Hotels, banks, clinics and public offices want a robot that greets visitors, answers questions on a touch screen and leads people to a room. It drives itself among the public all day and returns to its dock to charge. The operator owns the fleet, runs it and pays for repairs, so batteries, wheels, sensors and screen must be replaceable on site with hand tools.

It works indoors on hard floors and carpet, is wiped down daily, and meets lift sills, ramps and stairs leading down. It must stop before a stair. A stop button must cut the drive whatever the software does, and one person must be able to wheel a dead robot away. No cable may show.

We need 800 a year. It is a middle-priced product. The maker assembles and tests in house, and buys from the usual suppliers of machined, cast, welded, sheet-metal, moulded, printed and coated parts, electronics and wiring.

| Subject | Target or limit |
|---|---|
| Touch screen | 23.8 inch, upright; picture's middle 950 to 1,200 mm above the floor |
| Screen mounting | VESA 100 x 100, M4 |
| Length, width, height | at most 600, 520, 1,550 mm |
| Mass | at most 45 kg |
| Speed | at least 1.0 m/s |
| Stop from top speed, floor friction 0.6 | within 0.35 m |
| Ramp | 5 degrees, driving and parked |
| Sills, forward and in reverse | 8 mm |
| Push at the picture's top edge, from any side | 50 N without overturning |
| Supply | 25.2 V nominal; 10 hours at 50 W |
| Recharge at 5 A | within 6 hours |
| Existing dock's contacts | 83 mm above the floor, 56 mm apart |
| Battery exchange | within 20 minutes |

---

### A tall screen on a narrow foot

The hard part is standing up. A 23.8 inch picture is 527 mm tall upright. With its middle at 1,076 mm, its top edge is at 1,336 mm. A 50 N push there makes 67 N·m about the floor, on a base at most 520 mm wide. So the mass goes low: battery, motors, steel plates and ballast in the base, and only a light mast above.

I plan for about 40 kg. The wheel loads below add up to 409 N, or 41.7 kg, and I use that for the sums.

### Two tyres, four casters and no springs

Two driven wheels steer by their speed difference and turn on the spot. The simplest layout adds one rear caster, but it tips forward over the tyres. In an oval base of 600 x 520 mm, tyres 165 mm across with their outer faces 208 mm out can stand at most 98 mm ahead of the middle. With the centre of mass in the middle, a push of 409 × 98 / 1,336 = 30 N tips it. So there must be casters at both ends.

Six wheels on a rigid frame fail at the foot of a 5 degree ramp. The casters touch the floor 131 mm ahead of the axle and 241 mm behind it, so the tyres would hang 131 × 241 / 372 × tan 5° = 7.4 mm clear. Sprung wheels would reach the floor, but their grip changes with travel and the tall body would rock on them.

I use a rocker on each side. The tyre stands 47 mm behind its pivot and the front caster's swivel 102 mm ahead, so they share the load about two to one on any floor. The rear casters are fixed to the frame. Standing loads are about 222 N on the tyres, 98 N on the front casters and 89 N on the rear ones. Rubber buffers end the swing at -4.25 and 5.73 degrees. That lets the tyres drop 7.5 mm, just enough for the ramp's foot.

The rockers are milled from 30 mm aluminium, with both bores reamed in one set-up so that wheel and pivot stay parallel. They turn in plain bushes on one steel shaft. The tyre's 111 N acts 78 mm outside the shoulder of the shaft's journal, the caster's 49 N 17 mm inside it: 7.9 N·m on 16 mm diameter gives 20 N/mm², or about 60 with the notch at its sharp shoulder. C45 yields at about 305 N/mm², which leaves ample room for jolts.

### Torque for ramps, brakes for parking

A 5 degree ramp takes 409 × sin 5° = 36 N, starting at 1 m/s² takes 42 N, and rolling about 8 N. That is 86 N, or 3.5 N·m per wheel. A geared motor could give this, but gears are noisy in a quiet lobby and wear at the operator's cost. A bought 6.5 inch hub motor gives 7 N·m rated and 14 N·m peak without gears. At 139 rpm it drives at 1.2 m/s.

Each motor has a 6 N·m spring-applied brake. Together they hold 2 × 6 / 0.0825 = 145 N, four times the ramp's pull. A button on the column's back opens them straight from the battery, so a stopped robot can be wheeled by its column. With a wholly dead battery they would open only while a charger is plugged in. So a reserve battery of eight lithium cells, 24 V and 1.4 Ah, feeds the same button. These cells must never be charged, or they can catch fire, so two diodes in series keep the main battery's current out even if one fails. The reserve battery lies on the battery tray, held by hook-and-loop tape, and is changed with the main battery, after five years at the latest.

A steel clamp plate bears on the axle's flat, which is 7.7 mm wide. Peak torque puts 14 N·m / 3.8 mm = 3.7 kN on its edge, shared by four M5 screws. With the skins and the clamp off, the wheel pulls out.

### Frame low, mast slim

Two 5 mm steel plates, 121 mm apart, form the base. Aluminium would be lighter, but the mass is useful here. They are laser-cut: 800 a year does not pay for stamping dies.

The head leans back 10 degrees and hangs ahead of the mast. A 4.5 kg steel bar under the lower plate, just ahead of the rear casters, balances it. It moves the centre of mass about 15 mm rearward, to an estimated 21 mm behind the axle.

Load-bearing column shells would need thick walls, and could not come off for a repair while the head stands on them. Instead two aluminium tubes, 20 x 40 x 2 mm, carry the head, and the shells only cover them. Above the gussets a 50 N push makes 52 N·m. Fore and aft, the two tubes' 4,450 mm³ take it at 12 N/mm²; sideways, their 2,880 mm³ take it at 18 N/mm² even if nothing tied them together. Beside the rivet-nut holes the stress can rise to about 65 N/mm²; 6063-T6 yields at about 170. One jig drills every tube hole, and so places head, camera, speaker and column shells.

Bent aluminium cheeks join the tubes to four M4 nuts on a 100 x 100 mm pattern in the screen carrier. Dowels place the cheeks, and the head hangs in their open slots while the screws go in.

### Skins that come off in the right order

The outer shells are injection moulded, mostly in ABS. The moulds give screw bosses, vents and lapped seams for nothing more; whether they pay at this volume has to be worked out. The skins have draft up to the side seams, where front and rear halves part. Column and base are white, the skirt black. The head uses PC-ABS.

The chromed ring sits on pegs in open slots of the base shells. Each base half can therefore be drawn off while ring, column and head stay in place.

### Seeing floor, people and stairs

The lidar looks out through a 20 mm slot across the front and sees about 240 degrees. A depth camera in the column looks 25 degrees down at the floor ahead. Six floor sensors lead the casters and tyres, as a second guard at stairs. Three range sensors look through the skirt, and an ultrasonic pair catches glass. Each floor and range sensor has its own plug and comes out downward.

### Power, stop circuit and leads

A bought 25.2 V, 20 Ah pack holds 504 Wh. Computers, screen and sensors draw about 41 W before converter losses, and open brakes add 12 W while driving.

The stop button has two contacts. One opens the drive relay; the other drops the driver's enable input and the brakes. Neither needs software.

Motor leads have slack for the rockers' swing. Leads to the head climb in clips behind the tubes and are plugged through an opening in the head's rear cover.

### Building and repairing it

Assembly runs upward: lower plate with sensors, driver, tray and rockers; upper plate with lidar; mast; boards; front shells; head; rear column shell and spine cover. The reserve battery and the battery then slide in from the rear, followed by retainer, contacts, rear skirt and rear base shell.

To change the battery, the last four come off: 12 screws. To change the head, the spine cover comes off with four screws, the leads are unplugged, the two lower screws come out, the two upper ones are slackened, and the head lifts off its cheeks.

### Check against the brief

- **Screen and mounting:** met. 23.8 inch, middle at 1,076 mm (950 to 1,200 allowed), VESA 100.
- **Size:** met as drawn, about 540 x 470 x 1,400 mm of 600 x 520 x 1,550. The changes for the push take the full 520 mm of width and up to 600 mm of length.
- **Mass:** not shown yet. The limit is 45 kg; the estimate is 40 to 42 kg as drawn, and the push needs 44 kg. The changed design has to be added up anew, then weighed.
- **Speed:** met, 1.2 m/s where 1.0 is asked.
- **Stopping:** to be tested; estimated at 0.30 m. Braking acts at the floor, 128 mm below the pivots, and shifts load from the tyres to the front casters.
- **Ramp:** torque and brakes suffice, and so does the tyres' grip: 222 × 0.6 = 133 N, for 86 N when starting and 36 N parked. The ramp's foot uses 7.4 of the rockers' 7.5 mm of travel, so lower buffers behind the pivots have to be worked out before driving is tested.
- **Sills:** forward, 10 mm by estimate, to be tested at 0.6 m/s or less. In reverse missed: about 5 mm. The rockers that help the front casters up work against the robot backwards, so it takes sills forward. For 8 mm it needs larger rear casters, which take more height under the lower plate. Their size has to be worked out and tested so that the dock contacts stay at 83 mm and the casters' longer trail still leaves 50 N for the push from the front.
- **Push:** from the front it overturns at 56 N by estimate, to be tested. From behind missed: over the trailing front casters it takes 409 × 152 / 1,336 = 47 N at most. Sideways missed, at about 43 N. With tyres and casters moved out in proportion, the full 520 mm width would give about 43 × 420 / 370 = 49 N, so the base must grow to it, and low ballast must bring the robot to 44 kg: 49 × 44 / 41.7 = 52 N. That is 2 N to spare on estimates, to be tested with the casters turned inward. From behind, the rear casters already lift at about 21 N and the robot nods onto its buffers. The front casters must move forward within the 600 mm length; how far has to be worked out with that nod, the rockers' load share and the ramp's foot.
- **Supply:** met, 25.2 V.
- **Running time:** to be tested. A new pack gives 504 / 50 = 10.1 hours at 50 W, with no reserve for ageing or for much driving. The buyer has to be asked whether an aged pack must still last 10 hours; that would take a larger one, which charges for longer.
- **Recharge:** to be tested, since the margin hangs on the charge's slow end. Left on in its dock, the robot would use about 1.6 A of the 5 A: 20 / 3.4 = 5.9 hours before the charge's slow end. So the power board switches screen, computers and sensors off in the dock until the pack is full; the robot greets nobody meanwhile. If the last 2 Ah go in at 1 A on average, that takes 18 / 5 + 2 / 1 = 5.6 hours.
- **Dock contacts:** met, 83 mm high and 56 mm apart.
- **Battery exchange:** to be tested. A hatch would be quicker, but would cut the rear skins.
- **Stairs:** to be tested. Where the camera has not seen the floor, speed is held to 0.3 m/s, and 0.2 m/s in reverse.
- **Stop button and wheeling by hand:** to be tested, also with a wholly dead battery. The reserve battery then gives the brakes' 12 W: 12 / 24 = 0.5 A, for 1.4 / 0.5 = 2.8 hours at most.
- **Hidden cables:** met, all leads run inside the skins.
- **On-site replacement:** met with hand tools, but for a wheel both skirts, driver, lidar and both base shells come off first.
- **Carpet:** not shown. The 8 N of rolling drag is for hard floors; the drag in pile has to be measured.
- **Daily wiping:** not shown. Vents, speaker grille and lidar slot are open, so a wet cloth and the usual cleaners have to be tried on them and on the plastics.
- **Cost:** not costed. Moulds, bought units and assembly have to be priced at 800 a year, and the buyer asked for a target.

The model below has none of the changes for the push, for the ramp's foot and for the sills in reverse yet, and all of them hold up its release. Those for the push come first: a robot that tips can fall on a visitor.

design.py (build123d, millimetres) builds the pieces and their assembly, and ends with product, the parts list, where each made piece names the folder of its shop programs. Its other words: bodies: what moves as one, the first standing still; joins: how the copies of a body hold; joints: a tree, each at 0 in the pose drawn; stops: copies that meet at the end of a range; rolls: how it runs on the floor; cables: drawn only; order: each copy with the way it comes from, and how far; show: about six seconds of the product at work; along: threaded on before the wire is fixed; yearly: how many are made in a year; spec: the ratings, loads, sizes and flows of such a product; drives: what moves each axis; tolerances: datums, sizes and fits that matter, by piece. Part 1 of 3:

FILE: design.py
"""Mobile reception robot: a 23.8 inch touch screen on a slim column over a bell-shaped base with two hub motors.

The robot faces -y. A steel and aluminium frame carries the head and all driving loads; the mouldings only cover it.
"""

import math
from functools import cache

from build123d import *


SIDES = (-1, 1)
FRONT, REAR = -1, 1
LOW = (Align.CENTER, Align.CENTER, Align.MIN)
HIGH = (Align.CENTER, Align.CENTER, Align.MAX)
FAR = 2000
CLEAR = {2: 2.4, 3: 3.4, 4: 4.5, 5: 5.5, 6: 6.6, 8: 9}


def both(*points):
    """The points and their mirror images across the middle plane."""
    return [(s * p[0], *p[1:]) for p in points for s in SIDES]


def grid(width, length, x=0, y=0):
    return [(x + i * width / 2, y + j * length / 2) for j in SIDES for i in SIDES]


def circle_of(radius, count, start=90):
    return [(radius * math.cos(a), radius * math.sin(a)) for a in (math.radians(start + 360 * k / count) for k in range(count))]


# ---- Skin
SKIN = [  # height, half width, front, side seam, rear
    (100, 232, -267, 0, 267),
    (138, 229, -264, 0, 264),
    (200, 214, -246, 0, 246),
    (260, 187, -215, 0, 215),
    (320, 151, -172, 0, 172),
    (360, 127, -144, 0, 146),
    (410, 104, -119, -2, 117),
    (480, 91, -104, -10, 86),
    (560, 86, -101, -26, 62),
    (660, 86, -109, -54, 43),
    (760, 89, -131, -90, 32),
    (860, 90, -168, -130, 30),
    (960, 89, -170, -128, 36),
    (1160, 85, -130, -90, 60),
    (1420, 79, -85, -42, 94),
]
WALL, SEAM, WIDE_SEAM, DRAFT = 3, 0.2, 0.4, 0.6
TONGUE, TONGUE_FACES, LAP_PLAY, LAP_END_PLAY = 2.5, (1.6, 2.8), 0.15, 0.5  # a front half's tongue: how far it passes the seam, how deep it lies under the skin
SKIRT_LAP, BASE_LAP, COLUMN_LAP = (33, 133), (143, 327), (364, 832)  # from height to height
BOSS_D, BOSS_PILOT, RIB, SHELL_HOLE = 7.6, 3.2, 1.6, 5.3  # the hole allows for a large moulding's scatter
SKIRT = [(0, 235, 270), (83, 233, 268), (166, 226, 261)]  # height, half width, half length
SKIRT_Z, SKIRT_TOP = 28, 138
SKIRT_RIMS, RIM_BEVEL, GATE_LAND = [(SKIRT_Z, 1, 234), (SKIRT_TOP, -1, 228)], 0.2, 12  # height, way in, half width
SKIRT_LUGS = {FRONT: both((52, -240), (160, -168)), REAR: both((80, 230), (180, 140))}
LUG_W, LUG_T, LUG_NOSE, LUG_SLOT, LUG_RAIL_W, LUG_RAIL_H = 20, 3, 8, 4.8, 2, 0.9
EYE_W, EYE_H, EYE_Z = 10, 5, 58
EYES = [(-103, -229), (0, -255), (103, -229)]  # x of each eye, and the face of the sensor behind it
SLOT_Z, SLOT_H, SLOT_BACK = 244.5, 20, -80
SONAR_Z, SONAR_X, SONAR_D = 200, 11.2, 16
SONAR_Y, SONAR_L, SONAR_HOLES = -232, 12, 26
RING_Z, RING_TILT, RING_H, RING_PROUD = 343.5, 10, 11, 0.6
RING = Pos(0, 0, RING_Z) * Rot(RING_TILT, 0, 0)
RING_PEG_D, PEG_SLOT, PEG_SLOT_MOUTH, SHELF_X, SHELF_Z, SHELF_T = 3, 3.5, 5, 116, 334.6, 1.8
RING_PEGS = {0: both((60, -157, 3)), FRONT: both((123, -14, 5)), REAR: both((123, 14, 15))}  # x, y, length: inside the base's rim, and in a slot of each half
RING_HOLE, RING_HOLE_Y, RING_RIB, RING_RIB_H = (114, 136), -19, 2.5, 2
BAND_H = 8
WINDOW_Z, WINDOW_W, WINDOW_H, WINDOW_Y, WINDOW_DEEP, LENS_PITCH, LENS_D = 717, 74, 16, -123, 14, 20, 9
WINDOW_NOTCH_W, WINDOW_NOTCH_Y = 50, -118
GRILLE_Z, GRILLE_ROWS, GRILLE_ACROSS, GRILLE_PITCH, GRILLE_HOLE = 612, 5, 13, 4, 1.6  # rows above and below the middle one, and the holes in that one
SPEAKER_W, SPEAKER_H, SPEAKER_DEEP, SPEAKER_EAR_T = 58, 45, 34, 2.5
BOW_Z, BOW_W, BOW_H, BOW_WAIST, BOW_KNOT, BOW_T, BOW_PEG_X, BOW_PEG_D = 652, 106, 38, 1, 21, 1.8, 30, 3
COLUMN_FOOT_Z, SPINE_Z = 326.3, 870
REAR_PANEL_Y, REAR_PANEL_W, REAR_PANEL_H, SWITCH_X, SWITCH_D, SOCKET_D = 242, 96, 34, 24, 22, 16
VENT_COLUMNS, VENT_Z, VENT_PITCH, VENT_ROWS, VENT_W, VENT_H = (-104, -52, 0, 52, 104), 212, 10, 5, 42, 4
STOP_Z, STOP_Y, STOP_D, STOP_DISH = 715, 24, 22, 58
RELEASE_Z, RELEASE_D, RELEASE_DISH = 772, 16, 26

# ---- Head; x across, y back from the glass, z up from its lower edge
HEAD_W, HEAD_H, HEAD_CORNERS, HEAD_DEEP, HEAD_WALL, BEZEL_DEEP = 362, 657, (50, 58), 42, 2.5, 22  # corners: lower, upper
HEAD_Y, HEAD_Z, HEAD_TILT = -190, 745, 10
HEAD = Pos(0, HEAD_Y, HEAD_Z) * Rot(-HEAD_TILT, 0, 0)
PICTURE_W, PICTURE_H, PICTURE_Z = 304, 528, 336  # frames the panel's active 296 x 527
BEZEL_RIM, GLASS_INSET = 2.6, 3.6
GLASS_T, TAPE_T, TAPE_INSET, TAPE_WINDOW, TAPE_CORNER, TAPE_EYE = 1.8, 0.8, 4, (PICTURE_W + 6, PICTURE_H + 6), 3, 15
TAIL_W, TAIL_ROOT_Z, TAIL_Z = 68, 604, 613  # the glass's flat tail, in the middle of its top: 128 lines at 0.5 pitch
TAIL_SLOT, TAPE_NOTCH_W, TAPE_NOTCH_Z = (TAIL_W + 6, 4), TAIL_W + 8, TAIL_Z + 3
LEDGE_Y = GLASS_T + TAPE_T
PANEL_W, PANEL_H, PANEL_T, PANEL_Y = 315, 543, 12, LEDGE_Y + HEAD_WALL
PAD_W, PAD_L, PAD_CORNER, PAD_T, PAD_FITTED = 24, 60, 5, 6, 4
PANEL_PADS = both(*((133, PICTURE_Z + k * 220) for k in (-1, 0, 1)))
VESA, CLINCH_D = grid(100, 100, 0, PICTURE_Z), 5.4  # VESA 100, M4
CARRIER_Y, CARRIER_T, CARRIER_W, CARRIER_H, CARRIER_FLANGE = PANEL_Y + PANEL_T + PAD_FITTED, 2, 300, 610, 14
CARRIER_BOSSES = grid(220, 584, 0, PICTURE_Z)
COVER_BOSSES, COVER_BOSS_Y = both((166, 110), (166, 330), (166, 550)), BEZEL_DEEP
COVER_OPENING_W, COVER_OPENING_Z = 136, (176, 426)
SPINE_TAB_X, SPINE_TAB_Z, SPINE_TAB, SPINE_TAB_L = 79.8, 560, (1.6, 16), 4.5
FACE_Z, FACE_D, FACE_Y, FACE_HOLES = 628, 14, 12, 14
HEAD_PC_Z, HEAD_PC_SIZE, HEAD_PC_HOLES = 160, (146, 102), grid(136, 92)
TOUCH_Z, TOUCH_SIZE, TOUCH_HOLES = 510, (100, 56), grid(90, 46)
HEAD_STANDOFF_H, DECK_STANDOFF_H, STANDOFF_D, BOARD_T, BOARD_CORNER = 6, 14, {3: 4.2, 4: 7.1}, 1.6, 3
CAP_D, CAP_H, CAP_RIM, CAP_WALL = 140, 17, 14, 2.2
CAP_Y, CAP_Z, CAP_TILT = 92, 648, 8
CAP = HEAD * Pos(0, CAP_Y, CAP_Z) * Rot(-CAP_TILT, 0, 0)
CAP_SCREWS, MIC_SCREWS, MIC_HOLES, MIC_Z = circle_of(50, 3), circle_of(22, 3, 30), circle_of(35, 6, 0), 7.4
MIC_D, MIC_H, MIC_PORT, BOOT_D, BOOT_BORE, BOOT_H = 6, 4, 1.6, 10, 5.5, 5.6

# ---- Frame
PLATE_T, CHEEK_T, BRACKET_T, TRAY_T = 5, 3, 2.5, 2
LOWER_Z, UPPER_Z = 63, 189
FLOOR, DECK = LOWER_Z + PLATE_T, UPPER_Z + PLATE_T
LOWER_R, LOWER_SPREAD = 213, 44
POSTS = both((122, 85))
LOWER_WINDOWS = [(0, -148, 76, 110), (0, -40, 96, 54), *both((104, -86, 36, 50))]  # x, y, width, length
UPPER_WINDOWS = [(120, 0, 56, 120), (-118, 15, 38, 74), *both((81, -137, 34, 66), (35, 130, 50, 76))]  # air for computer and boards, and less weight in front
SHELL_TABS = {FRONT: both((95, 204), (160, 144)), REAR: both((70, 204), (128, 180))}  # x, and how far out the tab's face is; a driver passes between the rear ones
SHELL_TAB_Z, SHELL_TAB_W = 171, 20
GROMMETS, GROMMET_HOLE = [(-114, -98), (-114, 122)], 25
PROFILE, PROFILE_CORE, PROFILE_LIP, PROFILE_SLOT_DEEP = 20, 5, 1.8, 6.1  # 20 series, slot 6
MAST_X, MAST_Y, MAST_TOP, MAST_W, MAST_D, MAST_WALL = 26, -38, 1140, 20, 40, 2
MAST_SIDE, MAST_FRONT, MAST_REAR = MAST_X + MAST_W / 2, MAST_Y - MAST_D / 2, MAST_Y + MAST_D / 2
MAST_ROWS = (MAST_Y - MAST_D / 4, MAST_Y + MAST_D / 4)
FOOT_W, FOOT_D, FOOT_H, FOOT_SCREW_Z = 15, 35, 45, DECK + 34
FOOT_X = MAST_SIDE - MAST_WALL - FOOT_W / 2
MAST_FEET = both(*((FOOT_X, y) for y in MAST_ROWS))
RIVET_NUT_D, RIVET_NUT_HEAD, RIVET_NUT_L, DOWEL_D, DOWEL_L, DOWEL_HOLE = 7, 7.8, 10, 4, 24, 4.1
GUSSET_END, GUSSET_H, GUSSET_FEET = 62, 106, [(53, -45), (53, 45)]
FOOT_SCREWS, GUSSET_SCREW = [(y, FOOT_SCREW_Z) for y in MAST_ROWS], (MAST_Y, 285)
CHEEK_Z = (1025, 1115)
CHEEK_SCREWS, CHEEK_DOWELS = list(zip(MAST_ROWS, CHEEK_Z)), list(zip(MAST_ROWS[::-1], CHEEK_Z))
TIE_Z, COLUMN_BOSS_X = 480, 54
SPEAKER_HOLES = grid(2 * MAST_X, 60)
CAMERA_Y, CAMERA_EAR_Z, CAMERA_STEP_Z, CAMERA_FOOT_Z, CAMERA_HOLES = -82, 703, 688, 665, 30
CAMERA_TILT, CAMERA_DEEP, CAMERA_BODY, BARREL_D, LENS_Y = 25, 35, 20, 7, WINDOW_Y + 1.7
COLUMN_WELLS, SPINE_WELLS = both((MAST_X, 550), (MAST_X, 810)), both((MAST_X, 930), (MAST_X, 1128))

# ---- Running gear
WHEEL_D, WHEEL_W, TRACK, AXLE_D, AXLE_FLAT, DRUM_D, BRAKE_D = 165, 45, 370, 16, 7, 128, 90
AXLE_Y, AXLE_Z = -23, WHEEL_D / 2
CLAMP_L, CLAMP_T, CLAMP_DRAW, CLAMP_HOLES, CLAMP_TAP, CLAMP_DRILL = 40, 10, 1, grid(16, 27), 12, 15
CASTER_D, CASTER_W, CASTER_TRAIL, CASTER_PLATE, CASTER_HOLES, CASTER_T = 50, 20, 18, 50, grid(38, 38), 3.5
CASTER_X, CASTER_Y, REAR_CASTERS = 90, -172, both((70, 200))  # the rear ones stand as far back as they can swing inside the skirt
CASTERS = both((CASTER_X, CASTER_Y)) + REAR_CASTERS
PIVOT_Y, PIVOT_Z = -70, 128  # a third of the way from the tyre to the front caster, which share the rocker's load two to one
SHAFT_D, JOURNAL_D, SHAFT_PLAY, END_PLAY, SHAFT_TAP, SHAFT_DRILL, LEAD_IN = 20, 16, 0.04, 0.4, 17, 22, 0.5
BUSH_D, BUSH_L, BUSH_FLANGE_D, BUSH_FLANGE_T, END_WASHER_T = 18, 12, 24, 1, 2  # flanged wrapped bush 16 x 18 x 12, ISO 3547
PIVOT_POST_X, PIVOT_POST_W, PIVOT_POST_D, PIVOT_POST_HOLES, SET_SCREW_L = 68, 20, 40, [(0, -12), (0, 12)], 12
ROCKER_X, ROCKER_W, ROCKER_BLEND, ROCKER_RAMP, ROCKER_CROWN_R = 123, 30, 6.5, (19, 25), 30
OUTRIGGER_T, OUTRIGGER_HOLES, OUTRIGGER_TAP, OUTRIGGER_DRILL = 20, [(0, -15), (0, 15)], 17, 21
OUTRIGGER_START, OUTRIGGER_END = -CASTER_PLATE / 2, ROCKER_X + ROCKER_W / 2 - CASTER_X  # from the caster's swivel
SOLE_Z, BELLY_Z = LOWER_Z + OUTRIGGER_T, AXLE_Z - AXLE_FLAT + CLAMP_DRAW
ROCKER_TOP = [(26, 97), (PIVOT_Y, PIVOT_Z + 19), (CASTER_Y - CASTER_PLATE / 2, 110)]  # y and z of its tail, crown and nose
ROCKER_HOLE_D, ROCKER_HOLES = 24, [(-100, 108), (-134, 105)]
BUFFER_D, BUFFER_H, BUFFER_STUD, BUFFER_Y = 15, 8, 10, {FRONT: -130, REAR: 15}
ROCKER_ROOM = 8  # round what swings through the lower plate


def swing(side):
    """How far a rocker turns until its sole meets the buffer on that side; the front caster falls as the angle grows."""
    reach, drop = abs(BUFFER_Y[side] - PIVOT_Y) + BUFFER_D / 2, PIVOT_Z - FLOOR - BUFFER_H
    return -side * round(math.degrees(math.acos((PIVOT_Z - SOLE_Z) / math.hypot(reach, drop)) - math.atan2(reach, drop)), 2)


# ---- Supply and electronics
BATTERY_W, BATTERY_L, BATTERY_H, BATTERY_CORNER, MAT_T = 150, 200, 74, 6, 0.5
BATTERY_Y, BATTERY_Z = 100, FLOOR + MAT_T
BATTERY_SOCKET_X, BATTERY_SOCKET_Z = 46, 55
RESERVE_SIZE, RESERVE_AT = (72, 72, 18), (5, 88)  # on the battery tray, under the leads
TRAY_PLAY, TRAY_Y, TRAY_L, TRAY_TAB_W, TRAY_TAB_H, PAD_DROP = 1.5, 70, 120, 64, 36, 22
TRAY_Z, TRAY_FEET = BATTERY_Z + BATTERY_H + TRAY_PLAY, grid(180, 100, 0, TRAY_Y)
RETAINER_Y, RETAINER_Z, RETAINER_LIP = BATTERY_Y + BATTERY_L / 2 + PAD_FITTED, BATTERY_Z + BATTERY_H + PAD_FITTED, 32
RETAINER_FEET = both((14, RETAINER_Y + 12))  # behind the upper plate's edge, where a straight driver reaches
BOARD_Z = UPPER_Z + DECK_STANDOFF_H
POWER_Y, POWER_SIZE, POWER_HOLES = 130, (170, 100), [(x, y) for y in (-45, 45) for x in (-80, 0, 80)]
MOTION_X, MOTION_Y, MOTION_SIZE, MOTION_HOLES = -118, 15, (100, 64), grid(90, 54)
POWER_SOCKETS = {
    "Battery": (-BATTERY_SOCKET_X, -33.1), "Main switch": (-16, -35.3), "Motor driver": (46, -34), "Head": (-19, 37), "Navigation computer": (9.5, 37), "Lidar": (38, 37),
    "Reserve battery": (12, -35), "Dock contacts": (-58, 26), "Charge socket": (-58, 8), "Motion board": (79.5, 24.5), "Buttons": (79.5, -3), "Driver enable": (79.5, -17), "Brakes": (79.5, -29),
}
MOTION_SOCKETS = {
    "Power board": (44, -8.5), "Motor driver": (44, 13), "Navigation computer": (29.75, 26.5), "Light band": (-19.5, 26.5),
    "Front sensors": (-44.5, 0), "Rear sensors": (22, -26.5), "Ultrasonic sensor": (-24, -26.5),
}
DRIVER_Y, DRIVER_HOLES, DRIVER_EAR_T, DRIVER_SOCKET_X, DRIVER_SOCKETS = -148, (70, 138), 5, -38, (48, 16, -16, -48)
WEIGHT_W, WEIGHT_L, WEIGHT_H, WEIGHT_Y, WEIGHT_HOLES, WEIGHT_TAP = 320, 60, 30, 123, both((145, 0)), 15
BLOCK_W, BLOCK_L, BLOCK_H, BLOCK_Y, BLOCK_HOLES = 120, 30, 30, 245, both((50, -9))
CONTACT_X, CONTACT_D, CONTACT_T, CONTACT_EDGE, CONTACT_TAP, CONTACT_DRILL, RECEIVER_D = 28, 24, 10, 1.5, 6.2, 7.5, 12
LIDAR_Y, LIDAR_Z, LIDAR_D, LIDAR_H, LIDAR_HOLES, LIDAR_FEET = -186, 212, 72, 41, grid(30, 30), grid(108, 22, 0, -167)
LIDAR_NOTCH_W, LIDAR_NOTCH_Y = 86, -108
COMPUTER_X, COMPUTER_W, COMPUTER_L, COMPUTER_H, COMPUTER_HOLES, FAN_HOLES, FAN_H = 118, 104, 124, 38, (70, 144), grid(50, 50), 15
ANTENNAS = both((100, 150))
FLOOR_SENSORS = both((76, -238), (178, -131), (108, 211))  # ahead of the front casters, ahead of the tyres, beside the rear casters
SENSOR_SIZE, SENSOR_SOCKET, SENSOR_SOCKET_HOLE = (24, 11, 9), (7, 4.3, PLATE_T + 3), 9
SENSOR_Y, SENSOR_HOLES = 7, 8  # from a sensor's face to its screws and its socket; from the socket to each screw
WASHER_T, NUT_H, TERMINAL_T = 0.8, 3.2, 0.8  # for M4

# ---- Cable clips
CLIP_W, CLIP_WALL, CLIP_REACH, POST_CLIP_D, MAST_CLIP_D = 10, 1.25, 12, 7.1, 10.1
LANE_Z = 150
POST_CLIPS = [(-1, -1), (1, 1), (-1, 1)]  # which pivot post, and which of its faces: both motor leads outside, the driver's supply inside
MAST_CLIPS = both((MAST_X, 330), (MAST_X, 620), (MAST_X, 985))

UP, DOWN, BACK, AHEAD, LEFT, RIGHT = (0, 0, 1), (0, 0, -1), (0, 1, 0), (0, -1, 0), (-1, 0, 0), (1, 0, 0)


def facing(x, y, z, way=UP):
    """A place whose z axis points that way."""
    return Plane((x, y, z), x_dir=(0, 1, 0) if way[0] else (1, 0, 0), z_dir=way).location


def upright(y):
    """The sketch plane across the robot at y: x across, z up; it extrudes forward."""
    return Plane.XZ.offset(-y)


# ---------------------------------------------------------------- Skin bodies


def girth(z):
    """Half width, front, seam and rear at a height, on smooth curves through the rows."""

    def slope(k, i):
        a, b, c = SKIN[min(max(k - 1, 0), len(SKIN) - 3):][:3]
        first, second = (b[i] - a[i]) / (b[0] - a[0]), (c[i] - b[i]) / (c[0] - b[0])
        return first + (second - first) * (2 * SKIN[k][0] - a[0] - b[0]) / (c[0] - a[0])

    k = max(k for k, row in enumerate(SKIN[:-1]) if row[0] <= z or k == 0)
    step = SKIN[k + 1][0] - SKIN[k][0]
    t = (z - SKIN[k][0]) / step
    return [(1 - t) ** 2 * ((1 + 2 * t) * SKIN[k][i] + t * step * slope(k, i)) + t * t * ((3 - 2 * t) * SKIN[k + 1][i] + (t - 1) * step * slope(k + 1, i)) for i in range(1, 5)]


def section(z, side, wall):
    """Half an oval that lies a wall inside the skin. Its middle lies past the seam, so that it has draft up to there."""
    now, below, above = girth(z), girth(z - 1), girth(z + 1)
    inset = lambda i: wall * math.hypot(1, (above[i] - below[i]) / 2)
    half, tip = now[0] - inset(0), now[2 + side] - side * inset(2 + side)
    middle = now[2] - side
    bulge = 2 * tip - middle
    arc = Edge.make_bezier((half, middle, z), (half, bulge, z), (-half, bulge, z), (-half, middle, z), weights=[1, 1 / 3, 1 / 3, 1])
    past = middle - side * (4 if wall > 0 else 2)
    corners = [(-half, middle, z), (-half + 0.5, past, z), (half - 0.5, past, z), (half, middle, z)]
    return Wire([arc, *(Edge.make_line(a, b) for a, b in zip(corners, corners[1:]))])


@cache
def skin(low, high, side, wall=0):
    """The front or rear half of the body between two heights, lofted through even sections."""
    count = max(round((high - low) / 28), 6)
    return Solid.make_loft([section(low + (high - low) * k / count, side, wall) for k in range(count + 1)])


def oval(z, half_width, half_length):
    return Wire(Edge.make_ellipse(half_length, half_width, Plane((0, 0, z), x_dir=(0, 1, 0))))


@cache
def shoulder(wall):
    """The whole body about the ring, in the ring's own frame."""
    rows = []
    for z in range(290, 411, 20):
        now, below, above = girth(z), girth(z - 1), girth(z + 1)
        half, front, _, rear = (v - math.copysign(1, v) * wall * math.hypot(1, (b - a) / 2) for v, a, b in zip(now, below, above))
        rows.append(Pos(0, (front + rear) / 2) * oval(z, half, (rear - front) / 2))
    return Solid.make_loft([row.transform_shape(Plane(RING).forward_transform) for row in rows])


def over(place, height=0, thick=FAR):
    """All that lies above the x-y plane of a place, from a height on."""
    return place * Solid.make_box(FAR, FAR, thick, Plane((-FAR / 2, -FAR / 2, height)))


def under(place, height=0):
    return over(place, height - FAR)


@cache
def past_seam(side):
    """All that lies beyond the edge of the column's half on that side."""
    with BuildPart() as beyond:
        with BuildSketch(Plane.YZ):
            with BuildLine():
                edge = Spline(*((girth(z)[2] + side * SEAM, z) for z in range(260, 941, 40)))
                Polyline(edge @ 1, (-side * FAR, (edge @ 1).Y), (-side * FAR, (edge @ 0).Y), edge @ 0)
            make_face()
        extrude(amount=FAR / 2, both=True)
    return beyond.part


def head_room():
    """All that lies ahead of the head's back, from its lower edge up."""
    return HEAD * Solid.make_box(FAR, FAR, FAR, Plane((-FAR / 2, HEAD_DEEP + SEAM - FAR, 0)))


def lap(side, span, rows):
    """Along both side seams: a front half's tongue, or the rebate that a rear half has for it. rows: height, half width, seam, and how much the wall's lean widens it."""
    if side == FRONT:
        (outer, inner), start, end, spare = TONGUE_FACES, -1, TONGUE, 0
    else:
        outer, inner, start, end, spare = TONGUE_FACES[0] - LAP_PLAY, WALL + 1, -1, TONGUE + LAP_END_PLAY, LAP_END_PLAY
    corners = [(outer, start), (inner, start), (inner, end), (outer, end)]
    with BuildPart() as strips:
        for s in SIDES:
            add(Solid.make_loft([Wire.make_polygon([(s * (half - deep * wider), seam + y, z) for deep, y in corners]) for z, half, seam, wider in rows]))
        add(over(Location(), span[0] - spare, span[1] - span[0] + 2 * spare), mode=Mode.INTERSECT)
    return strips.part


@cache
def skin_lap(side, span):
    heights = range(span[0] - 10, span[1] + 30, 20)
    return lap(side, span, [(z, girth(z)[0], girth(z)[2], math.hypot(1, (girth(z + 1)[0] - girth(z - 1)[0]) / 2)) for z in heights])


@cache
def skirt_lap(side):
    return lap(side, SKIRT_LAP, [(z, half, 0, 1) for z, half, _ in SKIRT])


def cone(place, d, length, draft=DRAFT):
    """A drafted pin, d across at its place and growing along the place's z."""
    return place * Solid.make_cone(d / 2, d / 2 + length * math.tan(math.radians(draft)), length)


def screw_boss(place, length, d=BOSS_D, pilot=BOSS_PILOT, ribs=(0, 90)):
    """A cored boss with its gussets, from its seat along the place's z until it is lost in the wall."""
    with BuildPart() as boss:
        add(cone(Location(), d, length))
        for turn in ribs:
            with BuildSketch(Plane.XY.offset(3)):
                Rectangle(d - 2, RIB - 0.5, rotation=turn)
            with BuildSketch(Plane.XY.offset(length)):
                Rectangle(d + 0.6 * length, RIB - 0.5 + 2 * length * math.tan(math.radians(DRAFT)), rotation=turn)
            loft(ruled=True)
        add(cone(Location(), pilot, length, -0.52), mode=Mode.SUBTRACT)
    return place * boss.part


def well_bore(place, d, length):
    """The hollow of a screw well whose floor stands on the place."""
    return cone(place * Pos(0, 0, WALL), d, length)


def well_wall(place, d, hole, length):
    """The well as the inside sees it, with the hole for its screw."""
    return cone(place, d + 4, length) - cone(place, hole, WALL + 1, -DRAFT)


# ---------------------------------------------------------------- Skirt and base shells

GROUND = Location()


def skirt_oval(side, z, half_width, half_length):
    """Its middle lies past the seam, so that the half on that side has draft up to there."""
    return Pos(0, -side) * oval(z, half_width, half_length + 1)


def skirt_body(side, wall=0):
    return Solid.make_loft([skirt_oval(side, z, a - wall, b - wall) for z, a, b in SKIRT])


def skirt_bevels(side):
    """They give both rims their draft, and leave a flat land for the gate."""
    longer = SKIRT[0][2] - SKIRT[0][1]
    with BuildPart() as bevels:
        for z, way, a in SKIRT_RIMS:
            add(Solid.make_loft([skirt_oval(side, z + way * inset * RIM_BEVEL, a - inset, a + longer - inset) for inset in (-2, 2 * WALL)]))
        Box(GATE_LAND, FAR, SKIRT_TOP, mode=Mode.SUBTRACT)
    return bevels.part


def skirt_lug(side, x, y):
    """A ribbed tongue with an open slot between two rails. The front ones lie under the lower plate, the rear ones on it."""
    seat = FLOOR if side == REAR else LOWER_Z
    with BuildPart() as lug:
        for run, rib in ((-LUG_NOSE, 0.5), (52, 15)):
            grow = (run + LUG_NOSE) * math.tan(math.radians(DRAFT))
            half, t, web = LUG_W / 2 + grow, LUG_T + grow, LUG_W / 2 - RIB + 0.5 - grow
            sole, rail = LUG_RAIL_H - grow, LUG_SLOT / 2 + 0.5
            corners = [(rail, sole), (rail, 0), (rail + LUG_RAIL_W, 0), (rail + LUG_RAIL_W, sole), (half, sole), (half, t + rib), (web, t + rib), (web, t)]
            with BuildSketch(upright(y + side * run)):
                Polygon(*[(x + u, seat + side * v) for u, v in corners + [(-u, v) for u, v in corners[::-1]]][::side], align=None)
        loft(ruled=True)
        with BuildSketch(Plane.XY.offset(seat)):
            with Locations(Pos(x, y) * Rot(0, 0, 90 - 90 * side)):
                Polygon(*both((LUG_SLOT / 2, 3))[::-1], *both((LUG_SLOT / 2 + 0.3, -LUG_NOSE - 1)), align=None)
        extrude(amount=2 * LUG_T, both=True, mode=Mode.SUBTRACT)
    return lug.part


@cache
def skirt_outside(side):
    """One half, with some length to spare at both ends."""
    with BuildPart() as half:
        add(skirt_body(side))
        split(bisect_by=upright(side * WIDE_SEAM), keep=Keep.TOP if side == FRONT else Keep.BOTTOM)
        add([under(Pos(0, 0, 3) * Rot(2 * side, 0, 0)), over(Pos(0, 0, SKIRT_TOP + 20) * Rot(-2 * side, 0, 0))], mode=Mode.SUBTRACT)
    return half.part


@cache
def skirt_inside(side):
    with BuildPart() as room:
        add(skirt_body(side, WALL))
        add([skirt_lug(side, x, y) for x, y in SKIRT_LUGS[side]], mode=Mode.SUBTRACT)
        if side == FRONT:  # the range sensors' eyes
            for x, y in EYES:
                with BuildSketch(upright(y - 3)):
                    with Locations((x, EYE_Z)):
                        SlotOverall(EYE_W, EYE_H)
            extrude(amount=30, taper=DRAFT)
        else:  # for the charging block
            with BuildSketch(upright(BLOCK_Y + 5)):
                with Locations((0, FLOOR + BLOCK_H / 2)):
                    RectangleRounded(BLOCK_W + 3, BLOCK_H + 3, 2)
            extrude(amount=-30, taper=1)
            add(skirt_lap(REAR))
        add([under(GROUND, SKIRT_Z), over(GROUND, SKIRT_TOP), skirt_bevels(side)])
    return room.part


def make_skirt_front():
    with BuildPart() as skirt:
        add(skirt_outside(FRONT))
        add(skirt_inside(FRONT), mode=Mode.SUBTRACT)
        add(skirt_lap(FRONT))
    return skirt.part


def make_skirt_rear():
    with BuildPart() as skirt:
        add(skirt_outside(REAR))
        add(skirt_inside(REAR), mode=Mode.SUBTRACT)
    return skirt.part


def lidar_slot(wall=0):
    """The slot right across the front: round at the back, opening by its draft."""
    r, reach = SLOT_H / 2 + wall, 220
    y, mouth = SLOT_BACK - SLOT_H / 2, r + reach * math.tan(math.radians(DRAFT))
    with BuildPart() as slot:
        with BuildSketch(Plane.YZ):
            with BuildLine():
                Polyline((y, SLOT_Z + r), (y - reach, SLOT_Z + mouth), (y - reach, SLOT_Z - mouth), (y, SLOT_Z - r))
                ThreePointArc((y, SLOT_Z - r), (y + r, SLOT_Z), (y, SLOT_Z + r))
            make_face()
        extrude(amount=300, both=True)
    return slot.part


def base_blank(side):
    """One half of the bell, with some length to spare at both ends."""
    with BuildPart() as half:
        add(skin(110, 400, side))
        split(bisect_by=upright(side * WIDE_SEAM), keep=Keep.TOP if side == FRONT else Keep.BOTTOM)
        add(under(Pos(0, 0, 114) * Rot(2 * side, 0, 0)), mode=Mode.SUBTRACT)
    return half.part


def lidar_hole():
    return cone(facing(0, LIDAR_Y, SLOT_Z - SLOT_H / 2, DOWN), LIDAR_D + 2, 8)


def shelves(side):
    """They stiffen a half's top beside both seams, and take the ring's pegs. The front ones lie flush with the rim."""
    with BuildPart() as pair:
        for s in SIDES:
            for run in (0, 130):
                grow = run * math.tan(math.radians(DRAFT))
                rim = RING_Z - run * math.tan(math.radians(RING_TILT))
                low, high = (rim - WALL, rim + WALL) if side == FRONT else (SHELF_Z - SHELF_T - grow, SHELF_Z + grow)
                with BuildSketch(upright(side * run)):
                    with Locations((s * (SHELF_X + 25), (low + high) / 2)):
                        Rectangle(50 + 2 * grow, high - low)
            loft(ruled=True)
    return pair.part


def peg_slots(side):
    """They are open toward the seam, so that a half draws off the ring's pegs while ring and column stay in place."""
    with BuildPart() as slots:
        for x, y, length in RING_PEGS[side]:
            with BuildSketch(Plane.XY.offset(-length - 1)):
                with Locations((x, y)):
                    Circle(PEG_SLOT / 2)
                    Polygon(*both((PEG_SLOT / 2, 0))[::-side], *both((PEG_SLOT_MOUTH / 2, -y - 6 * side))[::side], align=None)
            extrude(amount=length + 1)
    return RING * slots.part


@cache
def base_front_outside():
    with BuildPart() as body:
        add(base_blank(FRONT))
        add(over(RING, -SEAM / 2), mode=Mode.SUBTRACT)
        add(lidar_slot(), mode=Mode.SUBTRACT)
    return body.part


@cache
def base_front_inside():
    with BuildPart() as room:
        add(skin(106, 404, FRONT, WALL))
        add(lidar_slot(WALL - 0.5), mode=Mode.SUBTRACT)
        add([screw_boss(facing(x, -y, SHELL_TAB_Z, AHEAD), 45, ribs=(90,)) for x, y in SHELL_TABS[FRONT]], mode=Mode.SUBTRACT)
        add([screw_boss(facing(s * SONAR_HOLES, SONAR_Y, SONAR_Z, AHEAD), 16, 4.8, 1.8, ()) for s in SIDES], mode=Mode.SUBTRACT)
        add(shelves(FRONT), mode=Mode.SUBTRACT)
        add(peg_slots(FRONT))
        add([cone(facing(s * SONAR_X, SONAR_Y - 22, SONAR_Z, BACK), SONAR_D + 0.2, 22) for s in SIDES])
        add(under(GROUND, SKIRT_TOP + WIDE_SEAM))
    return room.part


def make_base_front():
    with BuildPart() as shell:
        add(base_front_outside())
        add(base_front_inside(), mode=Mode.SUBTRACT)
        add(skin_lap(FRONT, BASE_LAP))
        add(lidar_hole(), mode=Mode.SUBTRACT)
    return shell.part


def rear_panel(wall=0):
    """The recess for the main switch and the charge socket."""
    with BuildPart() as recess:
        with BuildSketch(upright(REAR_PANEL_Y - wall)):
            with Locations((0, SHELL_TAB_Z)):
                RectangleRounded(REAR_PANEL_W + 2 * wall, REAR_PANEL_H + 2 * wall, 12 + wall)
        extrude(amount=-30, taper=-5)
    return recess.part


@cache
def base_rear_outside():
    with BuildPart() as body:
        add(base_blank(REAR))
        add(over(Pos(0, 0, 385) * Rot(-3, 0, 0)), mode=Mode.SUBTRACT)
        add(rear_panel(), mode=Mode.SUBTRACT)
        add([well_bore(facing(x, y, SHELL_TAB_Z, BACK), 9, 50) for x, y in SHELL_TABS[REAR]], mode=Mode.SUBTRACT)
    return body.part


@cache
def base_rear_inside():
    with BuildPart() as room:
        add(skin(106, 404, REAR, WALL))
        add(rear_panel(WALL), mode=Mode.SUBTRACT)
        add([well_wall(facing(x, y, SHELL_TAB_Z, BACK), 9, SHELL_HOLE, 50) for x, y in SHELL_TABS[REAR]], mode=Mode.SUBTRACT)
        add(shelves(REAR), mode=Mode.SUBTRACT)
        add([peg_slots(REAR), skin_lap(REAR, BASE_LAP)])
        add([cone(facing(x, REAR_PANEL_Y + 1, SHELL_TAB_Z, AHEAD), d + 0.3, 6) for x, d in ((-SWITCH_X, SWITCH_D), (SWITCH_X, SOCKET_D))])
        for z in (VENT_Z + k * VENT_PITCH for k in range(VENT_ROWS)):
            half, _, _, rear = girth(z)
            for x in VENT_COLUMNS:
                with BuildSketch(upright(rear * math.sqrt(1 - (x / half) ** 2) + 24)):
                    with Locations((x, z)):
                        SlotOverall(VENT_W, VENT_H - 0.5)
        extrude(amount=56, taper=-DRAFT)
        add([under(GROUND, SKIRT_TOP + WIDE_SEAM), over(RING, -BAND_H - SEAM / 2)])
    return room.part


def make_base_rear():
    with BuildPart() as shell:
        add(base_rear_outside())
        add(base_rear_inside(), mode=Mode.SUBTRACT)
    return shell.part


RING_FOOT = RING_PEGS[REAR][0][2] + 1


@cache
def ring_outside():
    with BuildPart() as ribs:  # they stand inside the column's rim, and take the gates
        with Locations([(0, RING_HOLE_Y + s * (RING_HOLE[1] + 20), RING_H) for s in SIDES]):
            Box(RING_RIB, 40, RING_RIB_H, align=LOW)
        add(shoulder(WALL + 0.25), mode=Mode.INTERSECT)
    with BuildPart() as body:
        add(shoulder(-RING_PROUD))
        add(over(GROUND, -RING_FOOT, RING_H + RING_FOOT), mode=Mode.INTERSECT)
        add(ribs.part)
    return body.part


@cache
def ring_inside():
    with BuildPart() as room:
        add(shoulder(2))
        add(over(GROUND, RING_H - 2.5), mode=Mode.SUBTRACT)
        add(under(GROUND))
        add([cone(facing(x, y, -length), RING_PEG_D, RING_H + length) for pegs in RING_PEGS.values() for x, y, length in pegs], mode=Mode.SUBTRACT)
        with BuildSketch(Plane.XY.offset(RING_H - 2.5)):
            with Locations((0, RING_HOLE_Y)):
                Ellipse(*RING_HOLE)
        extrude(amount=4)
    return room.part


def make_ring():
    with BuildPart() as ring:
        add(ring_outside())
        add(ring_inside(), mode=Mode.SUBTRACT)
    return ring.part


def ring_rear(start):
    """All that lies behind y = start, in the ring's frame."""
    return over(RING.inverse() * facing(0, start, 0, BACK))


@cache
def band_outside():
    with BuildPart() as body:
        add(shoulder(0))
        add(over(GROUND, -BAND_H, BAND_H), mode=Mode.INTERSECT)
        add(ring_rear(SEAM), mode=Mode.INTERSECT)
    return body.part


def make_light_band():
    """The status light: it follows the ring round the rear."""
    with BuildPart() as band:
        add(band_outside())
        add(shoulder(2), mode=Mode.SUBTRACT)
    return band.part


def make_led_strip():
    with BuildPart() as strip:
        add(shoulder(2.1))
        add(over(GROUND, -BAND_H + 0.5, BAND_H - 4), mode=Mode.INTERSECT)
        add(ring_rear(10), mode=Mode.INTERSECT)
        add(shoulder(3.6), mode=Mode.SUBTRACT)
    return strip.part


# ---------------------------------------------------------------- Column and spine

TIE_FACE = MAST_FRONT - BRACKET_T
COLUMN_BOSSES = both((COLUMN_BOSS_X, TIE_FACE, TIE_Z), (COLUMN_BOSS_X, CAMERA_Y, CAMERA_EAR_Z))


def window_body(grow=0):
    with BuildPart() as body:
        with BuildSketch(upright(WINDOW_Y - grow)):
            with Locations((0, WINDOW_Z)):
                SlotOverall(WINDOW_W + 2 * grow, WINDOW_H + 2 * grow)
        extrude(amount=-WINDOW_DEEP - 2 * abs(grow), taper=-1)
    return body.part


def bow_pegs(d):
    return [cone(facing(s * BOW_PEG_X, girth(BOW_Z)[1] + 11, BOW_Z, AHEAD), d, 12) for s in SIDES]


def grille():
    """A hexagon of small holes."""
    rows = [(k * GRILLE_PITCH * math.sqrt(3) / 2, GRILLE_ACROSS - abs(k)) for k in range(-GRILLE_ROWS, GRILLE_ROWS + 1)]
    return [cone(facing((i - (count - 1) / 2) * GRILLE_PITCH, girth(GRILLE_Z)[1] - 3, GRILLE_Z + z, BACK), GRILLE_HOLE, 14) for z, count in rows for i in range(count)]


def sound_collar():
    """It leads the sound from the speaker's gasket to the grille."""
    with BuildPart() as collar:
        for inset, taper, mode in ((1, -1, Mode.ADD), (1 + RIB, 1, Mode.SUBTRACT)):
            with BuildSketch(upright(MAST_FRONT - SPEAKER_DEEP)):
                with Locations((0, GRILLE_Z)):
                    RectangleRounded(SPEAKER_W - 2 * inset, SPEAKER_H - 2 * inset, 6 - inset)
            extrude(amount=15, taper=taper, mode=mode)
    return collar.part


@cache
def column_front_outside():
    with BuildPart() as body:
        add(skin(280, 880, FRONT))
        add([past_seam(FRONT), head_room(), under(Pos(0, 0, 284) * Rot(-3, 0, 0))], mode=Mode.SUBTRACT)
    return body.part


@cache
def column_front_inside():
    with BuildPart() as room:
        add(skin(276, 884, FRONT, WALL))
        add([screw_boss(facing(x, y, z, AHEAD), 30, ribs=(90,)) for x, y, z in COLUMN_BOSSES], mode=Mode.SUBTRACT)
        add(sound_collar(), mode=Mode.SUBTRACT)
        add([window_body(0.08), *bow_pegs(BOW_PEG_D + 0.3), *grille(), under(RING, RING_H + SEAM / 2)])
        add(under(GROUND, COLUMN_FOOT_Z))  # a flat land for the gate
    return room.part


def make_column_front():
    with BuildPart() as shell:
        add(column_front_outside())
        add(column_front_inside(), mode=Mode.SUBTRACT)
        add(skin_lap(FRONT, COLUMN_LAP))
    return shell.part


def button_dishes(wall=0):
    """They guard the stop button and the brakes' release against a chance touch."""
    return [cone(facing(0, STOP_Y - wall, z, BACK), d + 2 * wall, 30, 12) for z, d in ((STOP_Z, STOP_DISH), (RELEASE_Z, RELEASE_DISH))]


@cache
def column_rear_outside():
    with BuildPart() as body:
        add(skin(330, 900, REAR))
        add([past_seam(REAR), head_room(), under(RING, RING_H + SEAM / 2), over(Pos(0, 0, SPINE_Z + 22) * Rot(-2, 0, 0))], mode=Mode.SUBTRACT)
        add([*button_dishes(), *(well_bore(facing(x, MAST_REAR, z, BACK), 11, 120) for x, z in COLUMN_WELLS)], mode=Mode.SUBTRACT)
    return body.part


@cache
def column_rear_inside():
    with BuildPart() as room:
        add(skin(326, 904, REAR, WALL))
        add([*button_dishes(WALL), *(well_wall(facing(x, MAST_REAR, z, BACK), 11, CLEAR[5], 120) for x, z in COLUMN_WELLS)], mode=Mode.SUBTRACT)
        add([cone(facing(0, STOP_Y + 1, z, AHEAD), d + 0.3, 6) for z, d in ((STOP_Z, STOP_D), (RELEASE_Z, RELEASE_D))])
        add(over(GROUND, SPINE_Z - WIDE_SEAM))
        add(skin_lap(REAR, COLUMN_LAP))
    return room.part


def make_column_rear():
    with BuildPart() as shell:
        add(column_rear_outside())
        add(column_rear_inside(), mode=Mode.SUBTRACT)
    return shell.part

@cache
def spine_outside():
    with BuildPart() as body:
        add(skin(840, 1410, REAR))
        add([head_room(), over(CAP), under(Pos(0, 0, SPINE_Z - 20) * Rot(2, 0, 0))], mode=Mode.SUBTRACT)
        add([well_bore(facing(x, MAST_REAR, z, BACK), 11, 80) for x, z in SPINE_WELLS], mode=Mode.SUBTRACT)
    return body.part


@cache
def spine_inside():
    with BuildPart() as room:
        add(skin(836, 1414, REAR, WALL))
        add([over(CAP, -WALL), *(well_wall(facing(x, MAST_REAR, z, BACK), 11, CLEAR[5], 80) for x, z in SPINE_WELLS)], mode=Mode.SUBTRACT)
        add(under(GROUND, SPINE_Z + WIDE_SEAM))
    return room.part


SPINE_HOLES = [(0, 0, 12), *((x, y, CLEAR[3]) for x, y in CAP_SCREWS)]  # in the cap's frame: the microphone lead and the screws


def spine_tabs():
    """They stand in slots of the head's cover, and so tie the spine's top to the head."""
    with BuildPart() as tabs:
        for s in SIDES:
            root = (HEAD * Pos(s * SPINE_TAB_X, HEAD_DEEP + 2, SPINE_TAB_Z)).position
            with BuildSketch(upright(root.Y)):
                with Locations((root.X, root.Z)):
                    Rectangle(*SPINE_TAB)
        extrude(amount=2 + SPINE_TAB_L, taper=2)
    return tabs.part


def make_spine():
    with BuildPart() as shell:
        add(spine_outside())
        add(spine_inside(), mode=Mode.SUBTRACT)
        add(spine_tabs())
        for x, y, d in SPINE_HOLES:
            with Locations(CAP * Pos(x, y, 0)):
                Cylinder(d / 2, 4 * WALL, mode=Mode.SUBTRACT)
    return shell.part


def window_inside():
    with BuildPart() as room:
        with BuildSketch(upright(WINDOW_Y + 1.8)):
            with Locations((0, WINDOW_Z)):
                SlotOverall(WINDOW_W - 3.6, WINDOW_H - 3.6)
        extrude(amount=-WINDOW_DEEP, taper=-1)
        add([cone(facing(k * LENS_PITCH, WINDOW_Y - 1, WINDOW_Z, BACK), LENS_D, 4) for k in (-1, 0, 1)])
        with BuildSketch(upright(WINDOW_NOTCH_Y)):  # the tilted lenses pass here
            with Locations((0, WINDOW_Z + WINDOW_H / 2)):
                Rectangle(WINDOW_NOTCH_W, WINDOW_H / 2)
        extrude(amount=-WINDOW_DEEP, taper=-1)
    return room.part


def window_outside():
    with BuildPart() as body:
        add(window_body())
        fillet(body.faces().sort_by(Axis.Y)[0].edges(), 0.8)
    return body.part


def make_sensor_window():
    with BuildPart() as window:
        add(window_outside())
        add(window_inside(), mode=Mode.SUBTRACT)
    return window.part


def bow_bed(wall):
    return skin(BOW_Z - 40, BOW_Z + 40, FRONT, wall)


@cache
def bow_outside():
    """Two wings and a raised knot, curved to the column."""
    _, front, seam, _ = girth(BOW_Z)
    with BuildPart() as knot:
        add(cone(facing(0, front - 10, BOW_Z, BACK), BOW_KNOT - 0.4, seam - front - 5, 1.5))
        add(bow_bed(-BOW_T - 1), mode=Mode.INTERSECT)
    with BuildPart() as body:
        with BuildSketch(upright(front - 10)) as wings:
            with Locations((0, BOW_Z)):
                Polygon((0, -BOW_WAIST), (BOW_W / 2, -BOW_H / 2), (BOW_W / 2, BOW_H / 2), (0, BOW_WAIST), (-BOW_W / 2, BOW_H / 2), (-BOW_W / 2, -BOW_H / 2), align=None)
            fillet(wings.vertices().filter_by(lambda v: abs(v.X) > 1), 1)
        extrude(amount=front - seam + 5)
        add(bow_bed(-BOW_T), mode=Mode.INTERSECT)
        add(knot.part)
    return body.part


@cache
def bow_inside():
    with BuildPart() as room:
        add(bow_bed(-0.1))
        add(bow_pegs(BOW_PEG_D), mode=Mode.SUBTRACT)
    return room.part


def make_bow_tie():
    with BuildPart() as bow:
        add(bow_outside())
        add(bow_inside(), mode=Mode.SUBTRACT)
    return bow.part


# ---------------------------------------------------------------- Head


def head_outline(inset=0):
    with BuildSketch() as outline:
        with Locations((0, HEAD_H / 2)):
            Rectangle(HEAD_W - 2 * inset, HEAD_H - 2 * inset)
        for row, radius in zip((0, -1), HEAD_CORNERS):
            fillet(outline.vertices().group_by(Axis.Y)[row], radius - inset)
    return outline.sketch


@cache
def bezel_outside():
    with BuildPart() as body:
        with BuildSketch(upright(BEZEL_DEEP)):
            add(head_outline())
        extrude(amount=BEZEL_DEEP, taper=1.5)
        fillet(body.faces().sort_by(Axis.Y)[0].edges(), 1.5)
        with BuildSketch(upright(0)):  # the glass's rebate
            add(head_outline(BEZEL_RIM))
        extrude(amount=-LEDGE_Y, taper=1.5, mode=Mode.SUBTRACT)
    return body.part


@cache
def bezel_inside():
    floor = PANEL_Y
    with BuildPart() as room:
        with BuildSketch(upright(BEZEL_DEEP)):
            add(head_outline(HEAD_WALL))
        extrude(amount=BEZEL_DEEP - floor, taper=1.5)
        fillet(room.faces().sort_by(Axis.Y)[0].edges(), 1)
        add([screw_boss(facing(x, CARRIER_Y, z, AHEAD), CARRIER_Y - floor) for x, z in CARRIER_BOSSES], mode=Mode.SUBTRACT)
        add([screw_boss(facing(x, COVER_BOSS_Y, z, AHEAD), COVER_BOSS_Y - floor, ribs=(90,)) for x, z in COVER_BOSSES], mode=Mode.SUBTRACT)
        add([screw_boss(facing(s * FACE_HOLES, FACE_Y, FACE_Z, AHEAD), FACE_Y - floor, 4.8, 1.8, ()) for s in SIDES], mode=Mode.SUBTRACT)
        with BuildSketch(upright(floor)):  # ribs that place the panel
            with Locations(grid(PANEL_W + RIB + 0.6, 320, 0, PICTURE_Z)):
                Rectangle(RIB, 30)
            with Locations(grid(120, PANEL_H + RIB + 0.6, 0, PICTURE_Z)):
                Rectangle(30, RIB)
        extrude(amount=-6, taper=1, mode=Mode.SUBTRACT)
        with BuildSketch(upright(floor)):
            with Locations((0, PICTURE_Z)):
                RectangleRounded(PICTURE_W, PICTURE_H, 1)
            with Locations((0, FACE_Z)):
                Circle(FACE_D / 2 + 0.2)
            with Locations((0, TAIL_Z)):
                SlotOverall(*TAIL_SLOT)
        extrude(amount=HEAD_WALL, taper=1)
    return room.part


def make_bezel():
    with BuildPart() as bezel:
        add(bezel_outside())
        add(bezel_inside(), mode=Mode.SUBTRACT)
    return bezel.part


def tape_opening():
    """The corners of the tape's window and of the notch in its top."""
    half, low, high = TAPE_WINDOW[0] / 2, PICTURE_Z - TAPE_WINDOW[1] / 2, PICTURE_Z + TAPE_WINDOW[1] / 2
    right = [(half, low), (half, high), (TAPE_NOTCH_W / 2, high), (TAPE_NOTCH_W / 2, TAPE_NOTCH_Z)]
    return right + [(-x, z) for x, z in right[::-1]]


def make_glass_tape():
    """It bonds the glass to the bezel's ledge and seals it all round. The glass's tail lies in its notch."""
    with BuildPart() as tape:
        with BuildSketch() as frame:
            add(head_outline(TAPE_INSET))
            Polygon(*tape_opening(), align=None, mode=Mode.SUBTRACT)
            fillet(frame.face().inner_wires()[0].vertices(), TAPE_CORNER)
            with Locations((0, FACE_Z)):
                Circle(TAPE_EYE / 2, mode=Mode.SUBTRACT)
        extrude(amount=TAPE_T)
    return tape.part


def cover_body(wall=0):
    with BuildPart() as body:
        with BuildSketch(upright(BEZEL_DEEP)):
            add(head_outline(wall))
        extrude(amount=BEZEL_DEEP + wall - HEAD_DEEP, taper=5)
        fillet(body.faces().sort_by(Axis.Y)[-1].edges(), 14 - wall)
    return body.part


@cache
def cover_outside():
    with BuildPart() as body:
        add(cover_body())
        add([well_bore(facing(x, COVER_BOSS_Y, z, BACK), 8.5, 25) for x, z in COVER_BOSSES], mode=Mode.SUBTRACT)
    return body.part


@cache
def cover_inside():
    with BuildPart() as room:
        add(cover_body(HEAD_WALL))
        add([well_wall(facing(x, COVER_BOSS_Y, z, BACK), 8.5, CLEAR[4], 25) for x, z in COVER_BOSSES], mode=Mode.SUBTRACT)
        with BuildSketch(upright(HEAD_DEEP - HEAD_WALL)):
            with Locations((0, sum(COVER_OPENING_Z) / 2)):  # the cheeks pass here, and a hand reaches the computer's sockets
                RectangleRounded(COVER_OPENING_W, COVER_OPENING_Z[1] - COVER_OPENING_Z[0], 10)
            with Locations(both((SPINE_TAB_X, SPINE_TAB_Z - 0.5))):
                Rectangle(SPINE_TAB[0] + 0.5, SPINE_TAB[1] + 2)
            with Locations(both((122, HEAD_PC_Z), (122, TOUCH_Z))):
                with GridLocations(0, VENT_PITCH, 1, 8):
                    SlotOverall(VENT_W, VENT_H)
        extrude(amount=-HEAD_WALL, taper=1)
        with Locations(both((HEAD_W / 2, BEZEL_DEEP, HEAD_H / 2))):  # pry notches, over the bezel's gates
            Box(10, 1.4, 10)
    return room.part


def make_head_cover():
    with BuildPart() as cover:
        add(cover_outside())
        add(cover_inside(), mode=Mode.SUBTRACT)
    return cover.part


def cap_body(wall=0):
    r, h, rim = CAP_D / 2 - wall, CAP_H - wall, CAP_RIM - wall
    with BuildPart() as body:
        with BuildSketch(Plane.XZ) as profile:
            with BuildLine():
                Polyline((0, h), (0, 0), (r, 0), (r - 0.3, rim))
                TangentArc((0, h), (r - 0.3, rim), tangent=(1, 0))
            make_face()
            fillet(profile.vertices().filter_by(lambda v: abs(v.Y - rim) < 0.01), 4 - wall)
        revolve(axis=Axis.Z)
    return body.part


@cache
def cap_inside():
    with BuildPart() as room:
        add(cap_body(CAP_WALL))
        add([screw_boss(facing(x, y, 0), CAP_H, 6, 2.4, ()) for x, y in CAP_SCREWS], mode=Mode.SUBTRACT)
        add([screw_boss(facing(x, y, MIC_Z + BOARD_T), CAP_H, 4.8, 1.8, ()) for x, y in MIC_SCREWS], mode=Mode.SUBTRACT)
        add([cone(facing(x, y, CAP_H, DOWN), MIC_PORT, 8) for x, y in MIC_HOLES])
    return room.part


def make_cap():
    with BuildPart() as cap:
        add(cap_body())
        add(cap_inside(), mode=Mode.SUBTRACT)
    return cap.part


def make_microphone_boot():
    """It seals one microphone to its own port."""
    return tube(BOOT_D, BOOT_BORE, BOOT_H)


# ---------------------------------------------------------------- Sheet metal


def folded(t, *corners):
    """The section of a sheet along a middle line with sharp corners, each bent to an inside radius of t."""
    points = [Vector(*c) for c in corners]
    ways = [(b - a).normalized() for a, b in zip(points, points[1:])]
    lefts = [Vector(-w.Y, w.X) * t / 2 for w in ways]
    shifts = [lefts[0], *((a + b) / (1 + a.normalized().dot(b.normalized())) for a, b in zip(lefts, lefts[1:])), lefts[-1]]
    turns = [math.copysign(1, a.cross(b).Z) for a, b in zip(ways, ways[1:])]
    faces = {s: [p + shift * s for p, shift in zip(points, shifts)] for s in SIDES}
    with BuildSketch() as strip:
        Polygon(*faces[-1], *faces[1][::-1], align=None)
        for s in SIDES:
            for corner, turn in zip(faces[s][1:], turns):
                fillet(strip.vertices().sort_by_distance(corner)[0], t * (1.5 - 0.5 * s * turn))
    return strip.sketch


def holes(plane, points, d, depth=FAR):
    """Round holes through both sides of a plane."""
    return [(plane.location * Pos(x, y, -depth)) * Solid.make_cylinder(d / 2, 2 * depth) for x, y in points]


def windows(rows):
    with BuildSketch() as cuts:
        for x, y, width, length in rows:
            with Locations((x, y)):
                RectangleRounded(width, length, 10)
    return cuts.sketch


SENSOR_SOCKETS = [(x, y + SENSOR_Y) for x, y in EYES + FLOOR_SENSORS]
SENSOR_SCREWS = [(x + s * SENSOR_HOLES, y) for x, y in SENSOR_SOCKETS for s in SIDES]
DRIVER_SCREWS = grid(*DRIVER_HOLES, 0, DRIVER_Y)
WEIGHT_SCREWS = [(x, WEIGHT_Y + y) for x, y in WEIGHT_HOLES]
POST_SCREWS = POSTS + both(*((PIVOT_POST_X, PIVOT_Y + y) for _, y in PIVOT_POST_HOLES))
BUFFERS = both(*((ROCKER_X, y) for y in BUFFER_Y.values()))


def make_lower_plate():
    drilled = {
        3: SENSOR_SCREWS,
        4: [*SKIRT_LUGS[FRONT], *SKIRT_LUGS[REAR], *TRAY_FEET, *RETAINER_FEET, *BUFFERS, *((x, BLOCK_Y + y) for x, y in BLOCK_HOLES)],
        CLEAR[4]: DRIVER_SCREWS,
        5: [(x + u, y + v) for x, y in REAR_CASTERS for u, v in CASTER_HOLES],
        SENSOR_SOCKET_HOLE: SENSOR_SOCKETS,
    }
    room = 2 * ROCKER_ROOM
    with BuildPart() as plate:
        with BuildSketch() as outline:
            SlotCenterToCenter(2 * LOWER_SPREAD, 2 * LOWER_R, rotation=90)
            with Locations(both((ROCKER_X + ROCKER_W / 2 + 50, AXLE_Y))):  # for the wheels
                Rectangle(100, WHEEL_D + room, mode=Mode.SUBTRACT)
            with Locations(both((ROCKER_X, AXLE_Y))):  # for the axle clamps
                Rectangle(ROCKER_W + room, CLAMP_L + room, mode=Mode.SUBTRACT)
            with Locations(both((CASTER_X + (OUTRIGGER_START + OUTRIGGER_END) / 2, CASTER_Y))):  # for the front casters
                Rectangle(OUTRIGGER_END - OUTRIGGER_START + room, CASTER_PLATE + room, mode=Mode.SUBTRACT)
            fillet(outline.vertices().filter_by(lambda v: abs(v.X) > 1), 4)
            add(windows(LOWER_WINDOWS), mode=Mode.SUBTRACT)
            with Locations(*POST_SCREWS, *WEIGHT_SCREWS):
                Circle(CLEAR[6] / 2, mode=Mode.SUBTRACT)
        extrude(amount=PLATE_T)
        for d, points in drilled.items():
            add(holes(Plane.XY, points, d), mode=Mode.SUBTRACT)
    return plate.part


BOARD_POSTS = [(x, POWER_Y + y) for x, y in POWER_HOLES] + [(MOTION_X + y, MOTION_Y + x) for x, y in MOTION_HOLES]
COMPUTER_POSTS = grid(*COMPUTER_HOLES, COMPUTER_X, 0)
HEAD_POSTS = [(x, HEAD_PC_Z + z) for x, z in HEAD_PC_HOLES] + [(x, TOUCH_Z + z) for x, z in TOUCH_HOLES]
